A maker of replacement heat exchangers needs a radiator for a heavy truck, to be fitted when the original leaks or clogs. It passes the engine's heat from the coolant to the air. It must bolt on in a workshop without changes to the truck. A fitter must be able to drain it by hand, and the drain must run before its closing piece comes free.

The truck fixes these places, in mm from the radiator's centre line and mid-height. Two hoses of 50 bore arrive on the same face, one 185 to the right and 477 up, the other 185 to the left and 477 down. A bleed hose of 8 bore reaches anywhere near the top of that face. Two rubber chassis mounts with M12 bolts stand 858 apart, their tops 76 above mid-height. The fan shroud and the charge-air cooler, 15 kg together, bolt to opposite faces: M8 in columns 668 apart at +358, +319, -308 and -347, and M6 in columns 680 apart at ±400.

The maker sells 20,000 a year. Its tooling budget has no room for a second tool where two pieces could share one. Its tools cannot form threads, so these are cut afterwards or bought.

| Need | Target or limit |
|---|---|
| Heat shed at 60 K between coolant and air, 8 m/s of air, 360 L/min | at least 140 kW |
| Coolant, half glycol | up to 480 L/min, 110 °C, 2 bar |
| Coldest weather | -40 °C |
| Road shock, filled and with shroud and cooler | 3 g |
| Dry mass | 25 kg at most |
| Width, except at the mounts | 800 mm at most |
| Between the two bolting faces | 120 mm at most |
| Works cost | €180 at most |

The designer's answer:

**Where the hoses put the tanks**

The hoses arrive high and low, 185 from the centre line. In a crossflow radiator the tanks stand at the sides, beyond the bolt columns at 334, so each hose would need a pipe some 150 mm long across the face. I let the coolant fall instead, from a tank along the top to one along the bottom.

The hose places are also diagonally opposite. If I turn the upper tank end for end, its neck lands on the lower hose. One mould then makes both tanks, which the tooling budget demands.

The same places set the core's height. A neck for a 50 mm hose needs its centre 43.8 above the header's edge, to leave 5 between neck and closed joint for the tool that closes it. That gives 866 between the headers' edges. The M8 bolts at 334 limit the width: 68 tubes at 9.6 pitch end at 322.6, so no bolt can reach one.

**A core that stays under 25 kg**

Air at 8 m/s through 0.57 m² can take at most 0.57 × 8 × 1.1 × 1.0 × 60 ≈ 300 kW. I need almost half of that, so the fins must work hard.

A deeper core is the easy answer. Within 120 between the bolting faces, less 4 of steel, 17 behind each face for nut and bolt, and 8 for the bends of a side plate, the fins could be 74 deep. With fins 54 deep, the tubes weigh 46 mm² × 886 × 68, or 7.6 kg, and the fins 4.6 kg. At 74 deep they would weigh 4.3 kg more and take the radiator from 22 to over 26 kg. I stay at 54 and lance the fins into six offset strips, so that the air meets a fresh edge every 9 mm. The fin walls alone offer 7.6 × 54 × 2 × 242 × 138 ≈ 27 m².

Copper and brass lose for the same reason. Even at half the gauge, such a core would weigh 12.2 × 8.7 / 2.7 / 2 ≈ 20 kg, about 7 more. So the core is aluminium 3003: clad tubes, headers and side plates bring the brazing filler, and the fins are plain 0.1 foil.

Each tube is 2 × 56 outside with 0.4 walls. A plain flat tube leaves its walls untied over the whole width. I fold both edges of the strip inward to meet as a middle web, 0.8 thick, which at 2 bar carries 0.2 × 28 / 0.8 = 7 MPa. The tubes pass 68 × 65 = 4,420 mm², so 480 L/min runs at 1.8 m/s.

**Closing a plastic tank on an aluminium header**

An aluminium tank would need its neck, port and two end brackets welded on: four joints on 40,000 tanks, or 160,000 a year. That works against the cost aim. A moulding in PA6-GF30 brings them all in one shot, with 3.5 walls and hoop ribs at 28.5 pitch.

It cannot be brazed, so the header has a trough 4.5 deep with an EPDM gasket in it. The tank's foot squeezes the gasket from 4.0 to 2.8, and 96 tabs fold over the foot. Two bar lifts the tank with about 692 × 69.4 × 0.2 = 9.6 kN, or 100 N a tab, to which the gasket adds its own push.

**Carrying it while it grows**

Filled, with shroud and cooler, it weighs about 44 kg. At 3 g that is 1.3 kN, or 650 N a mount, 72 out from the radiator's side. Could the core's own side plates carry this? The moment of 47 N·m on their section of about 650 mm³ gives 72 MPa, and brazed 3003 yields at about 40. So a 2 mm steel channel stands at each side; there the moment gives about 40 MPa.

An arm reaches from each channel to its mount. A flat 4 mm plate folded to an L, 66 wide at the fold, would see 650 × 70 / 176 = 259 MPa in its upright leg, above the yield of S235. I turn up flanges on both legs and weld them where they meet in a mitre 39 long. The two welds then see about 650 × 62 / 2,030 = 20 MPa.

With the core at 110 °C and the frames still at 20 °C, the core grows 866 × 23e-6 × 90 = 1.8 mm. Screwing both ends tight would put that into the plastic. I clamp the lower tank and let the upper one slide: its screws pass through headed steel bushes in slots that allow 2 up and 1 down.

The lower screws clamp the frame on plain steel sleeves. At 8 N·m an M6 screw pulls about 6.7 kN, which would make nylon creep, so no nylon lies in any screw's clamp. The eight lower joints share 800 N, 100 N each, against about 1 kN of friction.

The dry side plates warm later than the tubes. Two sets of staggered cuts leave strips 3 wide, which give at about 40 N and spare the corner joints.

**One port for bleed and drain**

Each tank has one M12 × 1.5 port on the same face as its neck, across the centre line. At the top it takes a nipple for the bleed hose, at the bottom a winged drain plug. Both seal with a bought 10 × 2.5 O-ring, squeezed 20% in a 14 bore, so the seal does not depend on torque. After three turns the plug has moved 4.5 mm. Its O-ring is out of the seat, and coolant runs through a cross hole, with 19.5 mm of thread still engaged.

**Making 20,000 a year**

The tubes, 1.36 million a year, are roll formed from coil, and the fins are folded and lanced on a fin machine. Headers, side plates, frames and arms are stamped, with one frame shape for both sides. Sleeves and bushes are cold formed. The gasket is compression moulded. Tanks, nipple and plug are injection moulded, and their threads are cut afterwards. M6 screws, lock nuts and O-rings are bought.

The core goes together first: tubes, fins, side plates, headers, then one heat in the furnace at about 600 °C, before any rubber or plastic is near. Gaskets and tanks follow, and the tabs are crimped. Nipple and plug go in with their O-rings. Then come the nuts, and the sleeves in the lower tank. The frames, with their arms welded on and powder coated, slide on from the sides. Last, the bushes go in through the slots and the screws are driven.

**Against the brief**

- Heat, 140 kW: I estimate 163 kW; to be tested.
- Flow, 480 L/min: 1.8 m/s in the tubes and 5.3 m/s in the neck; the pressure loss is to be measured.
- 2 bar at 110 °C: to be tested. I estimate 43 to 47 MPa in the tubes' noses close to the header, so the metal there sets a little at the first pressure test. A pulse test must show that this setting stops, or the tubes need walls thicker than 0.4. The nylon needs a long soak in hot glycol.
- -40 °C: frost alone shrinks the core 0.6 mm more than the frames, within the slots' 1 mm. A hot core between frames still at -40 °C wants about 2.5 mm, and slot and play give 2.2. That is missed unless the frames warm by some 30 K; to be measured. Before release the upper slots must allow 3 up instead of 2, which with the play gives 3.2. The flanges' top edge must rise by 1 with them, or the steel left over the inner slot is narrower than the sheet is thick. The model still has the shorter slots and the lower edge.
- 3 g: the steel holds by the sums above. The plastic lugs and the crimps are to be shaken.
- Dry mass, 25 kg at most: met, 22 kg.
- Width, 800 mm at most: met, 714 mm.
- Bolting faces, 120 mm at most: met, 100 mm apart.
- Hoses, mounts and bolts: met, at the places given: necks 185 out and 477 up and down, mounts 858 apart and 76 up, bolt columns 668 and 680 apart.
- Draining by hand: the plug runs while still held; the effort is to be tested.
- Cost, €180 at most: not costed, which must be done before release. The shared tank mould, the shared frame and the moulded necks serve it.

Some weak spots remain. At each tube's folded seam the brazing gap reaches about 0.16, against 0.05 elsewhere, in spite of a tooth in the slot that fills part of the groove. The tooth must become broader at its root, and brazed cores must then prove tight. The inlet neck's dome rises about 23 above the bleed port's centre, so air there must be swept out by the flow. If a filling trial shows that it stays, the dome needs a bleed of its own. Likewise the outlet neck holds some coolant below the drain, until the hose is pulled off; whether the buyer accepts that is still to be asked. The upper nut boxes take the screws' full 8 N·m. I estimate 130 MPa at their sharpest corner. Dry nylon breaks at about 175 but moist nylon at about 110, so the screws must be driven before the tanks take up moisture. Screws tightened until a box gives must confirm the margin.

design.py (build123d, millimetres) builds the pieces and their assembly, and ends with product, the parts list, where each made piece names the folder of its shop programs. Its other words: bodies: what moves as one, the first standing still; joins: how the copies of a body hold; joints: a tree, each at 0 in the pose drawn; stops: copies that meet at the end of a range; order: each copy with the way it comes from, and how far; show: about six seconds of the product at work; stands: false if it is held, hung or bolted down; mounted: what a wall, door or bench holds; set: formed after fitting; comes_out: pulls right out; part_of: the larger machine; carries: the load of its use; yearly: how many are made in a year; spec: the ratings, loads, sizes and flows of such a product.

FILE: design.py
"""Heavy-truck downflow radiator: brazed aluminium core, crimped plastic tanks, steel side frames."""
from math import pi, radians, tan

from build123d import *


# Core
TUBES, TUBE_PITCH = 68, 9.6  # none lies behind the frames' bolt holes
TUBE_THICK = 2
TUBE_WALL, TUBE_NOSE, LIP_R = 0.4, 0.85, 0.4
CORE_HEIGHT = 866  # between the headers' rims
CORE_DEPTH = 56
TUBE_LENGTH = CORE_HEIGHT + 20  # the ends stand 2 above the headers' collars
FIN_FOIL, FIN_PITCH, FIN_DEPTH = 0.1, 1.8, 54
FIN_WALLS, FIN_STRIPS = 242, 6
FIN_HEIGHT = TUBE_PITCH - TUBE_THICK  # as squeezed in the stack
BRAZE_GAP = 0.05  # a side, in the headers' slots
PLATE_T, PLATE_END, TONGUE = 2, 1, 30  # side plate: sheet, gap to the header, width of its tongues
PLATE_SEAT, PLATE_RELIEF = 100, 3  # its flanges bear on the frame this far from the middle, and fall back toward the ends
CUT_Z, CUT_W, CUT_L, BRIDGE = 260, 3, 46, 6  # its expansion cuts
TUBE_X = [(k - (TUBES - 1) / 2) * TUBE_PITCH for k in range(TUBES)]
PLATE_W = FIN_DEPTH + 4 * PLATE_T  # its flat back takes the whole fin
PLATE_X = TUBE_X[-1] + TUBE_THICK / 2 + FIN_HEIGHT

# Header, gasket and tank share one plan: each outline is named by its half width
CORNER_X, CORNER_Y = 329, 17.5  # centres of the corners
HEADER_T, HEADER_R, RIM = 2.5, 1.25, 39.5
TROUGH, TROUGH_DEPTH, TROUGH_SLOPE = 30.4, 4.5, 80  # the trough's inner wall holds gasket and foot; its dry side is brazed to the tubes' noses and backs them
FLARE, FLARE_TOP = 0.8, (1.8, 51.8)  # a collar is raised at 45 degrees round each slot; its underside leads the tube in
SEAM_TOOTH = [(0.55, 0), (1.05, -0.3), (1.05, 0.3)]  # it is left standing in each slot and fills the groove of the tube's seam
GASKET_IN, GASKET_W, GASKET_H, GASKET_R, SQUEEZE = 30.1, 4.6, 4, 1.9, 0.3  # 50 Shore A; it hugs the inner wall and fills 82% of the trough
FOOT_PLAY, END_PLAY = 0.3, 0.6  # the foot's play to each wall of the trough, and what the long moulding gets more at its ends
FOOT, FOOT_IN, FOOT_T = RIM - HEADER_T - FOOT_PLAY, 29.9, 4.5  # the tank's flange
FOOT_LEAD = 30  # the slant of the foot's inner edge; it leads the tank over the header's shoulder, and lands there if the crimping press overshoots by 0.5
TAB_W, TAB_R, TAB_TIP, TABS_LONG, TABS_END = 9.5, 1, 33.4, 46, 2
FOOT_Z = HEADER_T + GASKET_H * (1 - SQUEEZE)
RIM_H = FOOT_Z + FOOT_T - TAB_R
TAB_FLAT = RIM - HEADER_T - TAB_R - TAB_TIP
TAB_LENGTH = TAB_FLAT + pi / 2 * (TAB_R + HEADER_T / 2)

# Tank
TANK, TANK_H, TANK_R, WALL, DRAFT = 33, 40.5, 8, 3.5, 2
KNEE_X, KNEE_R, KNEE_ANGLE = 301, 14, 26  # the roof falls behind the frames
RIBS, RIB_PITCH, RIB_SIDE, RIB_TOP, RIB_ROOT, RIB_TIP = 20, 28.5, 2.5, 4.5, 2.4, 1.6
TAB_PITCH = RIB_PITCH / 2
PAD_X, PAD_L, PAD_W, PAD_H, PAD_R = -72, 66, 48, 5.5, 2
PORT_X, PORT_Z = 6.5 * RIB_PITCH, 38.5  # neck to one side, port to the other; the neck leaves 5 over the closed tabs for the crimping blade, which comes from the side
FACET_Y, FACET_Z, FACET_W = 32.8, 8, (51, 30)  # flats under neck and port
WET_Y, DOME_Y = 28.1, 3  # inside of the front wall at the neck; where the domes behind neck and port begin
HOSE, BEAD, NECK_ROOT, NECK_BORE = 50, 1, 52.8, 45
NECK_STOP, NECK_END, BEAD_L = 62, 102, 8
PORT_DOME, PORT_BOSS, PORT_BACK, PORT_FACE = 24, 19, 17, 50  # behind the fitting's cap
THREAD, THREAD_PITCH, SHANK_L, SHANK_BORE = 12, 1.5, 31, 5  # M12 x 1.5, engaged over two diameters
SEAL_BORE, SEAL_CORD, SEAT_D, SEAT_L = 10, 2.5, 14, 7  # O-ring 10 x 2.5, squeezed 20% in its seat
GROOVE_W, GROOVE_END, PILOT_D = 3.5, 5, 13.7  # the O-ring's groove and the land above it, under the cap
LUG_W, LUG_UP, LUG_DOWN, LUG_R, LUG_BACK = 17.5, 8.5, 10, 2, 25  # boxes for the captive nuts; behind a slide bush they take the screw's whole tightening torque
CHEEK, LUG_WEB, LUG_TIE = 4, 3.5, 3.5  # the wall in front of a nut, and the walls that carry its box
NUT_AF, NUT_HEX, NUT_H, NUT_PLAY, TIP_W, TIP_ROOM = 10, 5.2, 7, 0.5, 7.2, 7.5  # ISO 7040 M6, with a nylon insert
NUT_SLOT, NUT_GRIP, GRIP_R = 10.2, 9.3, 1.2  # across its pocket, and across the foot of the tapered crush ribs that wedge it there

# Vent nipple and drain plug
CAP_T, VENT_CAP, PLUG_CAP = 3.5, 32, 28
NIPPLE, NIPPLE_BEAD, NIPPLE_BORE, NIPPLE_L = 8, 0.6, 4, 34  # spigot for a bleed hose of 8 bore
COLLAR_AF, COLLAR_L, ROOT_R = 12, 15, 1  # hexagon for a 12 spanner
WING_W, WING_T, WING_H, WING_R, WING_RIB, WING_ANGLE = 24, 3.5, 24, 3, 2.4, 30
DRAIN_D, DRAIN_Z = 4, 8.5  # cross hole behind the O-ring: the coolant runs after three turns, with the plug still in

# Side frame: places are (distance in from the web's outside, height above the core's middle)
FRAME_X, FRAME_T, FRAME_R = 357, 2, 1.6
COAT = 0.1  # room for the powder coat
FRAME_DEPTH = 100  # it leaves 17 behind the shroud holes for nut and bolt; the rear flange repeats the front one
FLANGE, FLARE_Z, WEB_Z, EAR, EAR_R = 32.5, 367, 478.5, (56.5, 492.5), 8
SCREWS = [(11.5, 465), (46, 480)]
SCREW_D, SCREW_L, SCREW_HEAD, SCREW_CROWN, SCREW_KEY, SCREW_HOLE = 6, 16, 10.5, 3.3, 4, 6.6  # ISO 7380 M6 x 16, tightened to 8 N m, steel on steel
SHRINK, GROWTH, SLOT_W = 1, 2, 9.4  # the upper screw holes are slots: the core shrinks in frost and grows when hot
LUG_PLAY = 0.5  # a side, between the tank's lugs and the flanges
SLEEVE_D, SLEEVE_BORE, SLEEVE_FIT = 9, 6.4, 0.08  # steel sleeves take the screws' clamp past the plastic
BUSH_HEAD, BUSH_HEAD_T, BUSH_PLAY = 11.5, 1, 0.2  # the upper ones pass through the slots, and their heads stand clear of the flange
SHROUD_HOLES = [(17, 400, 6.6), (17, -400, 6.6), *((23, z, 9) for z in (358, 319, -308, -347))]  # for M6 and M8
T_SLOT, T_BAR, T_STEM, T_R = (32, 473), (3, 16), (11, 4), 1
LUG_FACE = FRAME_DEPTH / 2 - FRAME_T - LUG_PLAY
SLEEVE_L = CHEEK + LUG_PLAY
BUSH_L = SLEEVE_L + FRAME_T + BUSH_PLAY + BUSH_HEAD_T

# Outrigger: places are (distance out from the frame, height above the foot's underside)
RIG_Z, RIG_H, RIG_L, RIG_T, RIG_R = 76, 160, 112, 4, 4
RIG_W, MOUNT_X, MOUNT_HOLE = 86, 72, 13.5  # for an M12 chassis mount
RELIEF, MITRE, MITRE_GAP = 10, (42, 33), 0.5  # the mitre is welded shut and carries the foot; it is drawn without its bead
UPRIGHT_EDGE = [(35, 52), (12, RIG_H)]
FOOT_EDGE = [(68, 19), (104, 8.5)]  # the flange stops short of the tip
RIG_WAIST, RIG_TIP_R = 66, 6  # the web between the corner reliefs, and at the tip

HEADER_Z = CORE_HEIGHT / 2
TANK_Z = HEADER_Z + FOOT_Z
MIDDLE_Z = TANK_Z + PORT_Z + NECK_ROOT / 2  # the lower neck is the lowest point
LUGS = [(side * (FRAME_X - x), z - TANK_Z) for side in (1, -1) for x, z in SCREWS]
PLATE_H = FRAME_X - FRAME_T - COAT - PLATE_X
PLATE_EDGE = [(PLATE_H, PLATE_SEAT), (PLATE_H - PLATE_RELIEF, CUT_Z - 4 * CUT_W), (PLATE_H - PLATE_RELIEF, HEADER_Z - PLATE_END)]
UPRIGHT_FLANGE = [(0, RELIEF), (RELIEF, RELIEF), MITRE, *UPRIGHT_EDGE, (0, RIG_H)]
FOOT_FLANGE = [(RELIEF + MITRE_GAP, 0), (RELIEF + MITRE_GAP, RELIEF - MITRE_GAP), (MITRE[0] + MITRE_GAP, MITRE[1] - MITRE_GAP), *FOOT_EDGE, (FOOT_EDGE[-1][0], 0)]
FROM_X, FROM_Y = (Align.MIN, Align.CENTER), (Align.CENTER, Align.MIN)


def plan(half, longer=0):
    """The rounded outline of that half width, longer by so much at each end."""
    with BuildSketch() as outline:
        RectangleRounded(2 * (CORNER_X + longer + half - CORNER_Y), 2 * half, half - CORNER_Y)
    return outline.sketch


def channel(width, height, t, r):
    """A bent U with its back on x = 0, open toward +x."""
    with BuildSketch() as section:
        RectangleRounded(2 * height, width, r + t, align=FROM_X)
        with Locations((t, 0)):
            RectangleRounded(2 * height, width - 2 * t, r, align=FROM_X, mode=Mode.SUBTRACT)
        Rectangle(height, width, align=FROM_X, mode=Mode.INTERSECT)
    return section.sketch


def turned(profile):
    """A solid about z from (radius, z) corners."""
    with BuildPart() as solid:
        with BuildSketch(Plane.XZ):
            Polygon(*profile, align=None)
        revolve(axis=Axis.Z)
    return solid.part


def make_tube():
    """Flat tube of clad strip; both edges turn in to a middle web, which is brazed and ties the walls against the pressure."""
    with BuildPart() as tube:
        with BuildSketch():
            for inset, mode in ((0, Mode.ADD), (TUBE_WALL, Mode.SUBTRACT)):
                with BuildSketch(mode=mode) as half, Locations((0, inset)):
                    Rectangle(TUBE_THICK - 2 * inset, CORE_DEPTH / 2 - 2 * inset, align=FROM_Y)
                    lip = half.vertices().group_by(Axis.Y)[0].sort_by(Axis.X)[-1]
                    fillet(lip, LIP_R + TUBE_WALL - inset)
                    fillet(half.vertices().group_by(Axis.Y)[-1], TUBE_NOSE - inset)
            mirror(about=Plane.XZ)
        extrude(amount=TUBE_LENGTH / 2, both=True)
    return tube.part


def make_fin():
    """Foil folded to and fro along x; the air passes along y and meets a fresh edge at each strip, half a pitch aside."""
    over, under, half, strip_l = [], [], FIN_FOIL / 2, FIN_DEPTH / FIN_STRIPS
    for k in range(0, FIN_WALLS, 2):
        rise, fall = k * FIN_PITCH, (k + 1) * FIN_PITCH
        over += [(rise - half, FIN_FOIL), (rise - half, FIN_HEIGHT), (fall + half, FIN_HEIGHT), (fall + half, FIN_FOIL)]
        under += [(rise + half, 0), (rise + half, FIN_HEIGHT - FIN_FOIL), (fall - half, FIN_HEIGHT - FIN_FOIL), (fall - half, 0)]
    with BuildPart() as strip:
        with BuildSketch(Plane.XZ):
            Polygon(*under, (over[-1][0], 0), *over[-2:0:-1], (-half, 0), align=None)
        extrude(amount=-strip_l)
    with BuildPart() as fin:
        with Locations(*[(k % 2 * FIN_PITCH / 2, k * strip_l - FIN_DEPTH / 2) for k in range(FIN_STRIPS)]):
            add(strip.part)
    return fin.part


def make_side_plate():
    """Channel on the outer fin, with its tongues in the headers. Two sets of staggered cuts leave only thin bridges, so that the hot tubes can grow"""
    half = [*PLATE_EDGE, (0, HEADER_Z - PLATE_END)]
    with BuildPart() as plate:
        extrude(channel(PLATE_W, PLATE_H, PLATE_T, PLATE_T), HEADER_Z, both=True)
        with BuildSketch(Plane.XZ):
            Polygon(*[(x, -z) for x, z in half[::-1]], *half, align=None)
        extrude(amount=PLATE_W, both=True, mode=Mode.INTERSECT)
        Box(PLATE_T, TONGUE, TUBE_LENGTH, align=(Align.MIN, Align.CENTER, Align.CENTER))
        with BuildSketch(Plane.YZ), Locations((0, CUT_Z), (0, -CUT_Z)):
            with GridLocations(PLATE_W + BRIDGE, 0, 2, 1):
                SlotOverall(PLATE_W, CUT_W)
            with GridLocations(0, 4 * CUT_W, 1, 2):
                SlotOverall(CUT_L, CUT_W)
        extrude(amount=PLATE_H, mode=Mode.SUBTRACT)
    return plate.part


def tray(inset, top):
    """All that lies above the header's underside (inset 0) or its wet side (inset HEADER_T)."""
    with BuildPart() as collar:
        with BuildSketch(Plane.XY.offset(inset + TROUGH_DEPTH - FLARE)):
            Rectangle(*[size + 4 * FLARE + 2 * inset * tan(pi / 8) for size in FLARE_TOP])
        extrude(amount=2 * FLARE, taper=45)
    with BuildPart() as body:
        extrude(Pos(Z=inset) * plan(RIM - inset), top - inset)
        step = TROUGH - (HEADER_T - inset) * tan(radians(TROUGH_SLOPE / 2))
        extrude(Pos(Z=inset) * plan(step), TROUGH_DEPTH, taper=90 - TROUGH_SLOPE, mode=Mode.SUBTRACT)
        fillet(body.edges().filter_by_position(Axis.Z, inset - 0.01, inset + 0.01), HEADER_R + HEADER_T - inset)
        floor = body.faces().filter_by(Plane.XY).sort_by(Axis.Z)[1]
        fillet(floor.edges(), HEADER_R + inset)
        with Locations(*[(slot[0], 0) for slot in header_slots()]):
            add(collar.part, mode=Mode.SUBTRACT)
    return body.part


def header_slots():
    """Middle, width, length and corner radius of each slot."""
    tubes = [(x, TUBE_THICK + 2 * BRAZE_GAP, CORE_DEPTH + 2 * BRAZE_GAP, TUBE_NOSE + BRAZE_GAP) for x in TUBE_X]
    return tubes + [(side * (PLATE_X + PLATE_T / 2), PLATE_T + 2 * BRAZE_GAP, TONGUE + 2 * BRAZE_GAP, 2 * BRAZE_GAP) for side in (1, -1)]


def make_header(crimped=True):
    """Drawn tray with a gasket trough and collared slots; its tabs stand upright until they are crimped over the tank's foot."""
    with BuildPart() as tab:
        with BuildSketch(Plane.YZ):
            if crimped:
                with Locations((-HEADER_T - TAB_R, 0)):
                    Circle(TAB_R + HEADER_T)
                    Circle(TAB_R, mode=Mode.SUBTRACT)
                    Rectangle(TAB_R + HEADER_T, TAB_R + HEADER_T, align=Align.MIN, mode=Mode.INTERSECT)
                with Locations((-HEADER_T - TAB_R, TAB_R)):
                    Rectangle(TAB_FLAT, HEADER_T, align=(Align.MAX, Align.MIN))
            else:
                Rectangle(HEADER_T, TAB_LENGTH, align=(Align.MAX, Align.MIN))
        extrude(amount=TAB_W / 2, both=True)
    sides = [Pos((k - (TABS_LONG - 1) / 2) * TAB_PITCH, RIM, RIM_H) for k in range(TABS_LONG)]
    ends = [Rot(Z=90) * Pos((k - (TABS_END - 1) / 2) * TAB_PITCH, CORNER_X + RIM - CORNER_Y, RIM_H) for k in range(TABS_END)]
    with BuildPart() as header:
        add(tray(0, RIM_H))
        add(tray(HEADER_T, RIM_H), mode=Mode.SUBTRACT)
        with Locations(*[Rot(Z=turn) * place for turn in (0, 180) for place in sides + ends]):
            add(tab.part)
        with BuildSketch():
            for x, width, length, radius in header_slots():
                with Locations((x, 0)):
                    RectangleRounded(width, length, radius)
            with Locations(*[(x, 0) for x in TUBE_X]):
                Polygon(*SEAM_TOOTH, align=None, mode=Mode.SUBTRACT)
        extrude(amount=RIM_H, mode=Mode.SUBTRACT)
    return header.part


def make_gasket():
    """Endless ring, drawn at its free height"""
    with BuildPart() as gasket:
        with BuildSketch():
            add(plan(GASKET_IN + GASKET_W))
            add(plan(GASKET_IN), mode=Mode.SUBTRACT)
        extrude(amount=GASKET_H)
        fillet(gasket.edges().filter_by(Axis.Z, reverse=True), GASKET_R)
    return gasket.part


def on_axis(x, y=0):
    """On the axis of the neck or port, y in front of the tank's middle, with z toward the viewer."""
    return Location((x, -y, PORT_Z), (90, 0, 0))


def tank_body(inset):
    """The tank's outside (inset 0) or the room in it (inset WALL): roof, pad, and a dome behind neck and port."""
    top, end = TANK_H - inset, CORNER_X + RIM
    knee = KNEE_X - inset * tan(radians(KNEE_ANGLE / 2))
    low = top - (end - knee) * tan(radians(KNEE_ANGLE))
    with BuildPart() as pad:
        with BuildSketch(Plane.XY.offset(TANK_H - TANK_R / 2)), Locations((PAD_X, 0)):
            RectangleRounded(PAD_L - 2 * inset, PAD_W - 2 * inset, TANK_R - inset)
        extrude(amount=TANK_R / 2 + PAD_H - inset, taper=DRAFT)
        fillet(pad.edges().group_by(Axis.Z)[-1], PAD_R)
    with BuildPart() as body:
        extrude(plan(TANK - inset, -END_PLAY), TANK_H + WALL, taper=DRAFT)
        with BuildSketch(Plane.XZ) as side:
            Polygon((-end, -WALL), (end, -WALL), (end, low), (knee, top), (-knee, top), (-end, low), align=None)
            fillet(side.vertices().group_by(Axis.Y)[-1], KNEE_R - inset)
        extrude(amount=RIM, both=True, mode=Mode.INTERSECT)
        fillet(body.edges().filter_by(Axis.X).group_by(Axis.Z)[-1], TANK_R - inset)
        add(pad.part)
        for x, d, dry, wet in ((PORT_X, NECK_ROOT, FACET_Y, WET_Y), (-PORT_X, PORT_DOME, PORT_BACK + WALL, PORT_BACK)):
            r = d / 2 - inset
            nose = [(r, 0.4 - wet), (0, -wet)] if inset else [(r, -dry), (0, -dry)]
            with BuildSketch(Plane.XY.offset(PORT_Z).shift_origin((x, 0, PORT_Z))):
                with BuildLine():
                    CenterArc((0, -DOME_Y), r, 0, 90)
                    Polyline((r, -DOME_Y), *nose, (0, r - DOME_Y))
                make_face()
            revolve(axis=Axis((x, 0, PORT_Z), (0, 1, 0)))
    return body.part


def tank_room():
    """The room in the tank, which widens in the foot to take the header's shoulder."""
    with BuildPart() as room:
        extrude(plan(FOOT_IN, END_PLAY), FOOT_T, taper=FOOT_LEAD)
        add(tank_body(WALL))
    return room.part


def tank_rib():
    """One hoop rib, thinner at its tip."""
    lean = tan(radians(DRAFT))
    with BuildPart() as rib:
        for x, side, top in ((-RIB_ROOT, -0.2, -0.2), (-RIB_TIP, RIB_SIDE, RIB_TOP), (RIB_TIP, RIB_SIDE, RIB_TOP), (RIB_ROOT, -0.2, -0.2)):
            with BuildSketch(Plane.YZ.offset(x / 2)) as section:
                half, high = TANK + side, TANK_H + top
                Polygon((-half, 1), (half, 1), (half - high * lean, high), (high * lean - half, high), align=None)
                fillet(section.vertices().group_by(Axis.Y)[-1], TANK_R)
        loft(ruled=True)
    return rib.part


def nut_pocket():
    """Slots for the front and rear nut and the screws' tips, open upward, about the screws' axis; two crush ribs grip each nut."""
    vee = tan(radians(30))
    with BuildPart() as pocket:
        for width, depth in ((NUT_SLOT, NUT_H + NUT_PLAY), (TIP_W, NUT_H + TIP_ROOM)):
            side = [(width / 2, (width / 2 - NUT_SLOT) * vee), (width / 2 + 0.2, LUG_UP + 1)]
            with BuildSketch(Plane.XZ.offset(LUG_FACE - CHEEK)):
                Polygon((0, -NUT_SLOT * vee), *side, *[(-x, z) for x, z in side[::-1]], align=None)
            extrude(amount=-depth)
        fillet(pocket.faces().sort_by(Axis.Y)[-1].edges().sort_by(SortBy.LENGTH)[-2:], LUG_R)
        with BuildSketch(Plane.XY.offset(-NUT_AF / 2)), Locations((0, CHEEK + NUT_HEX / 2 - LUG_FACE)), GridLocations(NUT_GRIP + 2 * GRIP_R, 0, 2, 1):
            RegularPolygon(GRIP_R, 4)
        extrude(amount=NUT_AF / 2 + LUG_UP, taper=1.5, mode=Mode.SUBTRACT)
        mirror(about=Plane.XZ)
    return pocket.part


def between_lugs():
    """The room between the front and rear lugs, which widens upward for draft."""
    top = 3 * TANK_H
    wide = LUG_BACK + top * tan(radians(DRAFT / 2))
    with BuildPart() as room:
        with BuildSketch(Plane.YZ):
            Polygon((-LUG_BACK, 0), (LUG_BACK, 0), (wide, top), (-wide, top), align=None)
        extrude(amount=2 * FRAME_X, both=True)
    return room.part


def tank_lug(height):
    """A nut box at front and rear, that height above the foot, on a web that straddles the tank."""
    half, low = LUG_W / 2, FACET_Z - height
    edge = [(LUG_BACK + 2, low), (LUG_FACE - 1, -LUG_DOWN / 2), (LUG_FACE - 1, LUG_UP - LUG_R)]
    with BuildPart() as web:
        with BuildSketch(Plane.XZ), Locations((1 - half, low)):
            Trapezoid(LUG_WEB, LUG_UP - low, 89.4, align=FROM_Y)
        extrude(amount=LUG_FACE, both=True, taper=0.6)
        with BuildSketch(Plane.YZ):
            Polygon(*edge, *[(-y, z) for y, z in edge[::-1]], align=None)
        extrude(amount=-LUG_W, mode=Mode.INTERSECT)
    with BuildPart() as lug:
        with BuildSketch(Plane.XZ.offset(LUG_BACK)) as outline:
            Polygon((0, -LUG_DOWN), (half, -LUG_DOWN / 2), (half - 0.2, LUG_UP), (0.2 - half, LUG_UP), (-half, -LUG_DOWN / 2), align=None)
            fillet(outline.vertices(), LUG_R)
        extrude(amount=LUG_FACE - LUG_BACK, taper=1)
        with BuildSketch(Plane.XZ.offset(LUG_FACE)):
            Circle((SLEEVE_D - SLEEVE_FIT) / 2)
        extrude(amount=-CHEEK, mode=Mode.SUBTRACT)
        mirror(about=Plane.XZ)
        add(Pos(Z=-height) * between_lugs(), mode=Mode.SUBTRACT)
        add(web.part)
        add(nut_pocket(), mode=Mode.SUBTRACT)
    return lug.part


def tank_end():
    """Both lugs of one end; a wall along each shoulder of the tank ties their backs together, and runs down under the outer one as a gusset."""
    (x0, z0), (x1, z1) = LUGS[:2]
    with BuildPart() as end:
        with BuildSketch(Plane.XZ.offset(LUG_BACK)):
            Polygon((x0, z0), (x1, z1), (x1 - LUG_W / 2, z1 - LUG_DOWN), (x0 - LUG_W / 2, FACET_Z), (x0 + LUG_W / 2 - LUG_R, z0 - LUG_DOWN / 2), align=None)
        extrude(amount=LUG_TIE)
        mirror(about=Plane.XZ)
        add(between_lugs(), mode=Mode.SUBTRACT)
        add([Pos(x, 0, z) * tank_lug(z) for x, z in LUGS[:2]])
    return end.part


def spigot(d, bead, end):
    """The corners of a hose bead: a steep back for the clamp, a long lead-in for the hose."""
    length = BEAD_L * bead
    return [(d / 2, end - length), (d / 2 + bead, end - 0.8 * length), (d / 2 + bead, end - 0.5 * length), (d / 2 - bead / 4, end)]

def port_boss():
    """The port's threaded tube, which runs on inside the tank, under the roof."""
    back = PORT_BACK + 0.2
    return on_axis(-PORT_X) * turned([(0, back), (PORT_BOSS / 2 + 0.3, back), (PORT_BOSS / 2, PORT_FACE), (0, PORT_FACE)])


def bores(tapped):
    """The passages through the neck and through the port, with the O-ring's seat. Untapped, the port is cored under the tap drill's size."""
    neck_bore = turned([(0, WET_Y - 1), (NECK_BORE / 2 - 0.6, WET_Y - 1), (NECK_BORE / 2 + 0.1, NECK_END), (0, NECK_END)])
    seat, back, drill = PORT_FACE - SEAT_L, PORT_BACK - 1, (THREAD - THREAD_PITCH) / 2
    hole = [(THREAD / 2, back), (THREAD / 2, seat)] if tapped else [(drill - 0.35, back), (drill - 0.05, seat)]
    port_bore = turned([(0, back), *hole, (SEAT_D / 2, seat), (SEAT_D / 2, PORT_FACE - 1.4), (SEAT_D / 2 + 0.8, PORT_FACE), (0, PORT_FACE)])
    return [on_axis(PORT_X) * neck_bore, on_axis(-PORT_X) * port_bore]


def make_tank(tapped=True):
    """One moulding for top and bottom. The port is tapped afterwards"""
    rib_x = [x for k in range(RIBS) if abs(abs(x := (k - (RIBS - 1) / 2) * RIB_PITCH) - PORT_X) > 1]
    neck = turned([(0, TANK - 1), (NECK_ROOT / 2 - 0.1, TANK - 1), (HOSE / 2 + BEAD, NECK_STOP), (HOSE / 2, NECK_STOP), *spigot(HOSE, BEAD, NECK_END), (0, NECK_END)])
    with BuildPart() as tank:
        extrude(plan(FOOT, -END_PLAY), FOOT_T)
        fillet(tank.edges().group_by(Axis.Z)[-1], TAB_R - FOOT_PLAY)
        add(tank_body(0))
        with Locations(*[(x, 0) for x in rib_x]):
            add(tank_rib())
        with Locations(Rot(Z=0), Rot(Z=180)):
            add(tank_end())
        with BuildSketch(Plane.XZ.offset(FACET_Y)):
            for x, width in zip((PORT_X, -PORT_X), FACET_W):
                with Locations((x, FACET_Z)):
                    Rectangle(width, PORT_Z - FACET_Z - 2, align=FROM_Y)
        extrude(amount=-WALL)
        add(on_axis(PORT_X) * neck)
        add(tank_room(), mode=Mode.SUBTRACT)
        add(port_boss())
        add(bores(tapped), mode=Mode.SUBTRACT)
    return tank.part


def fitting(cap, stock):
    """Cap and threaded shank, with the O-ring's groove between. With stock: as moulded, before groove and thread are cut"""
    r, step = THREAD / 2, GROOVE_W - GROOVE_END
    groove = [(PILOT_D / 2, step), (SEAL_BORE / 2, step), (SEAL_BORE / 2, -GROOVE_END), (r, -GROOVE_END), (r, 1 - SHANK_L), (r - 1, -SHANK_L)]
    shank = [(PILOT_D / 2, step), (r + stock + 0.5, step), (r + stock, -SHANK_L)] if stock else groove
    bore = [(SHANK_BORE / 2 + 0.45, -SHANK_L), (SHANK_BORE / 2, 0), (0, 0)]
    with BuildPart() as body:
        add(turned([(0, CAP_T), (cap / 2 - 0.1, CAP_T), (cap / 2, 0), (PILOT_D / 2 + 0.05, 0), *shank, *bore]))
        fillet(body.edges().group_by(Axis.Z)[-1], 1)
    return body.part


def make_vent_nipple(stock=0):
    with BuildPart() as nipple:
        add(fitting(VENT_CAP, stock))
        with BuildSketch(Plane.XY.offset(CAP_T)):
            RegularPolygon(COLLAR_AF / 2, 6, major_radius=False)
        extrude(amount=COLLAR_L - CAP_T, taper=0.6)
        add(turned([(0, COLLAR_L), (NIPPLE / 2, COLLAR_L), *spigot(NIPPLE, NIPPLE_BEAD, NIPPLE_L), (0, NIPPLE_L)]))
        fillet(nipple.edges().filter_by(GeomType.CIRCLE).filter_by_position(Axis.Z, COLLAR_L - 0.01, COLLAR_L + 0.01), ROOT_R)
        add(turned([(0, 0), (NIPPLE_BORE / 2 + 0.4, 0), (NIPPLE_BORE / 2, NIPPLE_L), (0, NIPPLE_L)]), mode=Mode.SUBTRACT)
    return nipple.part


def make_drain_plug(stock=0):
    with BuildPart() as wing:
        with BuildSketch(Plane.XY.offset(CAP_T)):
            Rectangle(WING_W, WING_T)
        extrude(amount=WING_H, taper=1)
        fillet(wing.edges().filter_by(Axis.Y).group_by(Axis.Z)[-1], WING_R)
    with BuildPart() as plug:
        add(fitting(PLUG_CAP, stock))
        add(wing.part)
        for z, width, length in ((CAP_T, WING_RIB, WING_W), (CAP_T + WING_H / 2, WING_RIB - 0.5, WING_T / 2)):
            with BuildSketch(Plane.XY.offset(z)):
                Rectangle(width, length)
        loft(ruled=True)
        with BuildSketch(Plane.XZ), Locations((0, -DRAIN_Z)):
            Circle(DRAIN_D / 2)
        extrude(amount=THREAD, both=True, mode=Mode.SUBTRACT)
    return plug.part


def make_side_frame():
    """Channel for either side, with flanges that widen to reach the tanks."""
    half = [(0, WEB_Z), (FRAME_T + FRAME_R, WEB_Z), EAR, (FLANGE, FLARE_Z)]
    with BuildPart() as frame:
        extrude(channel(FRAME_DEPTH, EAR[0], FRAME_T, FRAME_R), EAR[1], both=True)
        with BuildSketch(Plane.XZ) as flange:
            Polygon(*[(x, -z) for x, z in half], *half[::-1], align=None)
            fillet(flange.vertices().group_by(Axis.X)[-1], EAR_R)
            for x, z, d in [*SHROUD_HOLES, *((x, -z, SCREW_HOLE) for x, z in SCREWS)]:
                with Locations((x, z)):
                    Circle(d / 2, mode=Mode.SUBTRACT)
            with Locations(*[(x, z + (GROWTH - SHRINK) / 2) for x, z in SCREWS]):
                SlotCenterToCenter(SHRINK + GROWTH, SLOT_W, rotation=90, mode=Mode.SUBTRACT)
            with Locations(T_SLOT, (T_SLOT[0], -T_SLOT[1])):
                RectangleRounded(*T_BAR, T_R, mode=Mode.SUBTRACT)
                Rectangle(*T_STEM, align=(Align.MAX, Align.CENTER), mode=Mode.SUBTRACT)
        extrude(amount=FRAME_DEPTH, both=True, mode=Mode.INTERSECT)
    return frame.part


def make_outrigger():
    """A channel folded to an L; the tapered flanges meet in a mitre and form the gussets."""
    section = channel(RIG_W, MITRE[0] + 1, RIG_T, RIG_R)
    legs = []
    for plane, length, flange in ((Plane.XY, RIG_H, UPRIGHT_FLANGE), (Plane((0, 0, 0), (0, 0, 1), (1, 0, 0)), RIG_L, FOOT_FLANGE)):
        with BuildPart() as leg:
            extrude(plane * section, length)
            with BuildSketch(Plane.XZ):
                Polygon(*flange, align=None)
            extrude(amount=RIG_W, both=True, mode=Mode.INTERSECT)
        legs.append(leg.part)
    with BuildPart() as rigger:
        with BuildSketch(Plane.XZ) as web:
            Polygon((0, 0), (RIG_L, 0), (RIG_L, RIG_T), (RIG_T, RIG_T), (RIG_T, RIG_H), (0, RIG_H), align=None)
            fillet(web.vertices().sort_by_distance((RIG_T, RIG_T, 0))[0], RIG_R)
            fillet(web.vertices().sort_by_distance((0, 0, 0))[0], RIG_R + RIG_T)
        extrude(amount=RIG_WAIST / 2, both=True)
        fillet(rigger.edges().filter_by(Axis.Z).group_by(Axis.X)[-1], RIG_TIP_R)
        add(legs)
        with Locations((MOUNT_X, 0, RIG_T)):
            Hole(MOUNT_HOLE / 2)
    return rigger.part


def make_sleeve():
    """Knurled spacer between a lower nut and the flange. It is pressed in flush, so that the frame slips over it, and the screw draws it out to the flange."""
    with BuildPart() as sleeve:
        with BuildSketch():
            Circle(SLEEVE_D / 2)
        extrude(amount=SLEEVE_L)
        chamfer(sleeve.edges().sort_by(Axis.Z)[0], 0.3)
        Hole(SLEEVE_BORE / 2)
    return sleeve.part


def make_slide_bush():
    """Headed sleeve between an upper nut and its screw; the flange slides on it."""
    with BuildPart() as bush:
        with BuildSketch():
            Circle(SLEEVE_D / 2)
        extrude(amount=BUSH_L)
        chamfer(bush.edges().sort_by(Axis.Z)[0], 0.3)
        with BuildSketch(Plane.XY.offset(BUSH_L)):
            Circle(BUSH_HEAD / 2)
        extrude(amount=-BUSH_HEAD_T)
        Hole(SLEEVE_BORE / 2)
    return bush.part


def make_screw():
    """ISO 7380 M6 button head."""
    r, rim, flat = SCREW_D / 2, (SCREW_HEAD / 2, 0.5), (0.6 * SCREW_KEY, SCREW_CROWN)
    with BuildPart() as screw:
        with BuildSketch(Plane.XZ):
            with BuildLine():
                Polyline(flat, (0, SCREW_CROWN), (0, -SCREW_L), (r - 0.6, -SCREW_L), (r, 0.6 - SCREW_L), (r, 0), (SCREW_HEAD / 2, 0), rim)
                RadiusArc(rim, flat, -SCREW_HEAD / 2)
            make_face()
        revolve(axis=Axis.Z)
        with BuildSketch(Plane.XY.offset(SCREW_CROWN)):
            RegularPolygon(SCREW_KEY / 2, 6, major_radius=False)
        extrude(amount=-SCREW_KEY / 2, mode=Mode.SUBTRACT)
    return screw.part


def make_nut():
    """ISO 7040 M6 lock nut."""
    with BuildPart() as nut:
        with BuildSketch():
            RegularPolygon(NUT_AF / 2, 6, major_radius=False, rotation=90)
        extrude(amount=NUT_HEX)
        with Locations((0, 0, NUT_HEX)):
            Cone(NUT_AF / 2 - 0.3, NUT_AF / 2 - 1, NUT_H - NUT_HEX, align=(Align.CENTER, Align.CENTER, Align.MIN))
        Hole(SCREW_D / 2)
    return nut.part


def make_o_ring():
    with BuildPart() as ring:
        Torus((SEAL_BORE + SEAL_CORD) / 2, SEAL_CORD / 2)
    return ring.part


if __name__ == "__main__":
    tube, fin, side_plate, header, gasket, tank = make_tube(), make_fin(), make_side_plate(), make_header(), make_gasket(), make_tank()
    side_frame, outrigger, screw, nut, o_ring = make_side_frame(), make_outrigger(), make_screw(), make_nut(), make_o_ring()
    sleeve, slide_bush = make_sleeve(), make_slide_bush()
    middle = Pos(Z=MIDDLE_Z)
    ends = [middle, middle * Rot(Y=180)]  # top, bottom
    sides = [middle, middle * Rot(Z=180)]  # right, left
    ports = [end * Pos(Z=TANK_Z) * on_axis(-PORT_X, PORT_FACE) for end in ends]
    upper, lower = [[end * Location((x, 0, TANK_Z + z), (turn, 0, 0)) * Pos(Z=LUG_FACE - CHEEK) for turn in (90, -90) for x, z in LUGS] for end in ends]  # the nuts' faces
    heads = [seat * Pos(Z=BUSH_L) for seat in upper] + [seat * Pos(Z=SLEEVE_L + FRAME_T) for seat in lower]
    fin_x = [*(x - TUBE_THICK / 2 for x in TUBE_X), PLATE_X]
    fin_z = [FIN_PITCH / 4, FIN_PITCH / 4 - FIN_WALLS * FIN_PITCH]
    assembly = Compound(children=[
        *[middle * Pos(x, 0) * tube for x in TUBE_X],  # Tube
        *[middle * Location((x, 0, z), (0, -90, 0)) * fin for x in fin_x for z in fin_z],  # Fin
        *[side * Pos(PLATE_X, 0) * side_plate for side in sides],  # Side plate
        *[middle * Rot(X=turn) * Pos(Z=HEADER_Z) * header for turn in (0, 180)],  # Header
        *[end * Pos(Z=HEADER_Z + HEADER_T) * gasket for end in ends],  # Gasket
        *[end * Pos(Z=TANK_Z) * tank for end in ends],  # Tank
        *[port * Pos(Z=GROOVE_W - GROOVE_END - SEAL_CORD / 2) * o_ring for port in ports],  # O-ring
        ports[0] * make_vent_nipple(),  # Vent nipple-1
        ports[1] * Rot(Z=WING_ANGLE) * make_drain_plug(),  # Drain plug-1
        *[side * Location((FRAME_X, 0, 0), (0, 0, 180)) * side_frame for side in sides],  # Side frame
        *[side * Pos(FRAME_X, 0, RIG_Z) * outrigger for side in sides],  # Outrigger
        *[seat * Rot(X=180) * nut for seat in upper + lower],  # Nut
        *[seat * slide_bush for seat in upper],  # Slide bush
        *[seat * sleeve for seat in lower],  # Sleeve
        *[head * screw for head in heads],  # Screw
    ])


def copies(piece, count):
    return [f"{piece}-{k + 1}" for k in range(count)]


def put(names, way, travel):
    return {"put": names, "from": way, "travel": travel}


tubes, fins, nuts, screws = copies("Tube", TUBES), copies("Fin", 2 * TUBES + 2), copies("Nut", 16), copies("Screw", 16)
bushes, sleeves = copies("Slide bush", 8), copies("Sleeve", 8)
stack = ["Side plate-2", *tubes, "Side plate-1"]
UP, DOWN, FRONT, REAR, RIGHT, LEFT = [0, 0, 1], [0, 0, -1], [0, -1, 0], [0, 1, 0], [1, 0, 0], [-1, 0, 0]
PORT_H = TANK_Z + PORT_Z
CLAD, STEEL, BLACK_PLASTIC = "aluminium 3003 brazing sheet", "mild steel S235", "#26292a plastic"
BLACK_PAINT = "#232524 paint"
NYLON = "PA6-GF30"
MALE = {"male": True, "d": THREAD, "pitch": THREAD_PITCH, "from": [0, 0, -GROOVE_END], "to": [0, 0, -SHANK_L]}
FEMALE = {"male": False, "d": THREAD, "pitch": THREAD_PITCH, "from": [-PORT_X, SEAT_L - PORT_FACE, PORT_Z], "to": [-PORT_X, -PORT_BACK, PORT_Z]}
INLET, OUTLET = [PORT_X, 5 - NECK_END, MIDDLE_Z + PORT_H], [-PORT_X, 5 - NECK_END, MIDDLE_Z - PORT_H]
VENT = [-PORT_X, 3 - PORT_FACE - NIPPLE_L, INLET[2]]
DRAIN_TURNS, PLUG_TURNS = 360 * 3, 360 * 24  # open, and right out

product = {
    "name": "Truck radiator",
    "yearly": 20000,
    "part_of": "truck cooling system",
    "stands": False,
    "mounted": copies("Outrigger", 2),
    "pieces": {
        "Tube": {"folder": "tube", "material": CLAD, "finish": "aluminium"},
        "Fin": {"folder": "fin", "material": "aluminium 3003-H14", "finish": "aluminium"},
        "Side plate": {"folder": "side_plate", "material": CLAD, "finish": "aluminium"},
        "Header": {"folder": "header", "material": CLAD, "finish": "aluminium", "set": True},
        "Gasket": {"folder": "gasket", "material": "rubber EPDM", "finish": "black rubber"},
        "Tank": {"folder": "tank", "material": NYLON, "finish": BLACK_PLASTIC, "threads": [FEMALE]},
        "Vent nipple": {"folder": "vent_nipple", "material": NYLON, "finish": BLACK_PLASTIC, "threads": [MALE]},
        "Drain plug": {"folder": "drain_plug", "material": NYLON, "finish": BLACK_PLASTIC, "threads": [MALE]},
        "Side frame": {"folder": "side_frame", "material": STEEL, "finish": BLACK_PAINT},
        "Outrigger": {"folder": "outrigger", "material": STEEL, "finish": BLACK_PAINT},
        "Sleeve": {"folder": "sleeve", "material": "cold-heading steel C10C", "finish": "zinc steel"},
        "Slide bush": {"folder": "slide_bush", "material": "cold-heading steel C10C", "finish": "zinc steel"},
        "O-ring": {"bought": "ORING 10x2.5", "material": "rubber EPDM"},
        "Nut": {"bought": "ISO7040 M6", "finish": "zinc steel"},
        "Screw": {"bought": "ISO7380 M6x16", "finish": "zinc steel"},
    },
    "bodies": {"radiator": [], "plug": ["Drain plug-1", "O-ring-2"]},
    "joins": [
        *[[name, stack[k // 2 + side], "braze"] for k, name in enumerate(fins) for side in (0, 1)],  # each tube's own seam and web are brazed in the same heat
        *[[name, f"Header-{k}", "braze"] for name in stack for k in (1, 2)],
        *[[f"Header-{k}", f"Tank-{k}", "crimp"] for k in (1, 2)],
        *[[name, "Tank-1", "press"] for name in bushes],
        *[[name, "Tank-2", "press"] for name in sleeves],
        *[[f"Outrigger-{k}", f"Side frame-{k}", "weld"] for k in (1, 2)],  # MIG, along both edges and the top; the outrigger's own two mitres are welded with them
    ],
    "joints": [{"name": "drain", "type": "screw", "on": "radiator", "moves": "plug", "at": [PORT_X, -PORT_FACE, MIDDLE_Z - PORT_H],
                "axis": FRONT, "pitch": THREAD_PITCH, "range": [0, PLUG_TURNS], "comes_out": True}],
    "stops": [{"joint": "drain", "at": 0, "between": ["Drain plug-1", "Tank-2"]}],
    "order": [
        {"group": "core", "steps": [{"put": tubes}, put(fins, FRONT, 70), put(["Side plate-1"], RIGHT, 30), put(["Side plate-2"], LEFT, 30),
                                    put(["Header-1"], UP, 20), put(["Header-2"], DOWN, 20)]},  # the tube mouths are then expanded to set the braze gap
        {"put": ["@core"]},
        put(["Gasket-1"], UP, 20), put(["Tank-1"], UP, 30),
        put(["Gasket-2"], DOWN, 20), put(["Tank-2"], DOWN, 30),
        {"group": "vent", "steps": [{"put": ["Vent nipple-1"]}, put(["O-ring-1"], REAR, 35)]}, put(["@vent"], FRONT, 40),
        {"group": "drain", "steps": [{"put": ["Drain plug-1"]}, put(["O-ring-2"], REAR, 35)]}, put(["@drain"], FRONT, 40),
        put(nuts[:8], UP, 30), put(nuts[8:], DOWN, 30), put(sleeves[:4], FRONT, 20), put(sleeves[4:], REAR, 20),
        {"group": "right frame", "steps": [{"put": ["Side frame-1"]}, put(["Outrigger-1"], RIGHT, 30)]}, put(["@right frame"], RIGHT, 80),
        {"group": "left frame", "steps": [{"put": ["Side frame-2"]}, put(["Outrigger-2"], LEFT, 30)]}, put(["@left frame"], LEFT, 80),
        put(bushes[:4], FRONT, 20), put(bushes[4:], REAR, 20),
        put(screws[:4] + screws[8:12], FRONT, 20), put(screws[4:8] + screws[12:], REAR, 20),
    ],
    "show": [{"move": {"drain": DRAIN_TURNS}, "seconds": 1.5}, {"move": {"drain": PLUG_TURNS}, "seconds": 2}, {"move": {"drain": 0}, "seconds": 2.5}],
    "carries": [{"on": copies("Tank", 2), "newtons": 800},  # the filled radiator under a road shock of 3 g; the weight lies mostly in the core
                {"on": copies("Side frame", 2), "newtons": 450}],  # fan shroud and charge-air cooler, likewise at 3 g
    "spec": {
        "size": [2 * (FRAME_X + RIG_L), None, 2 * MIDDLE_Z],
        "grams": 22000,
        "loads": [{"in": "Tank-1", "bar": 2}, {"in": "Tank-2", "bar": 2}],
        "flows": [{"of": "water", "bar": 2, "in": INLET, "out": OUTLET},
                  {"of": "water", "bar": 2, "in": INLET, "out": VENT}],
    },
}
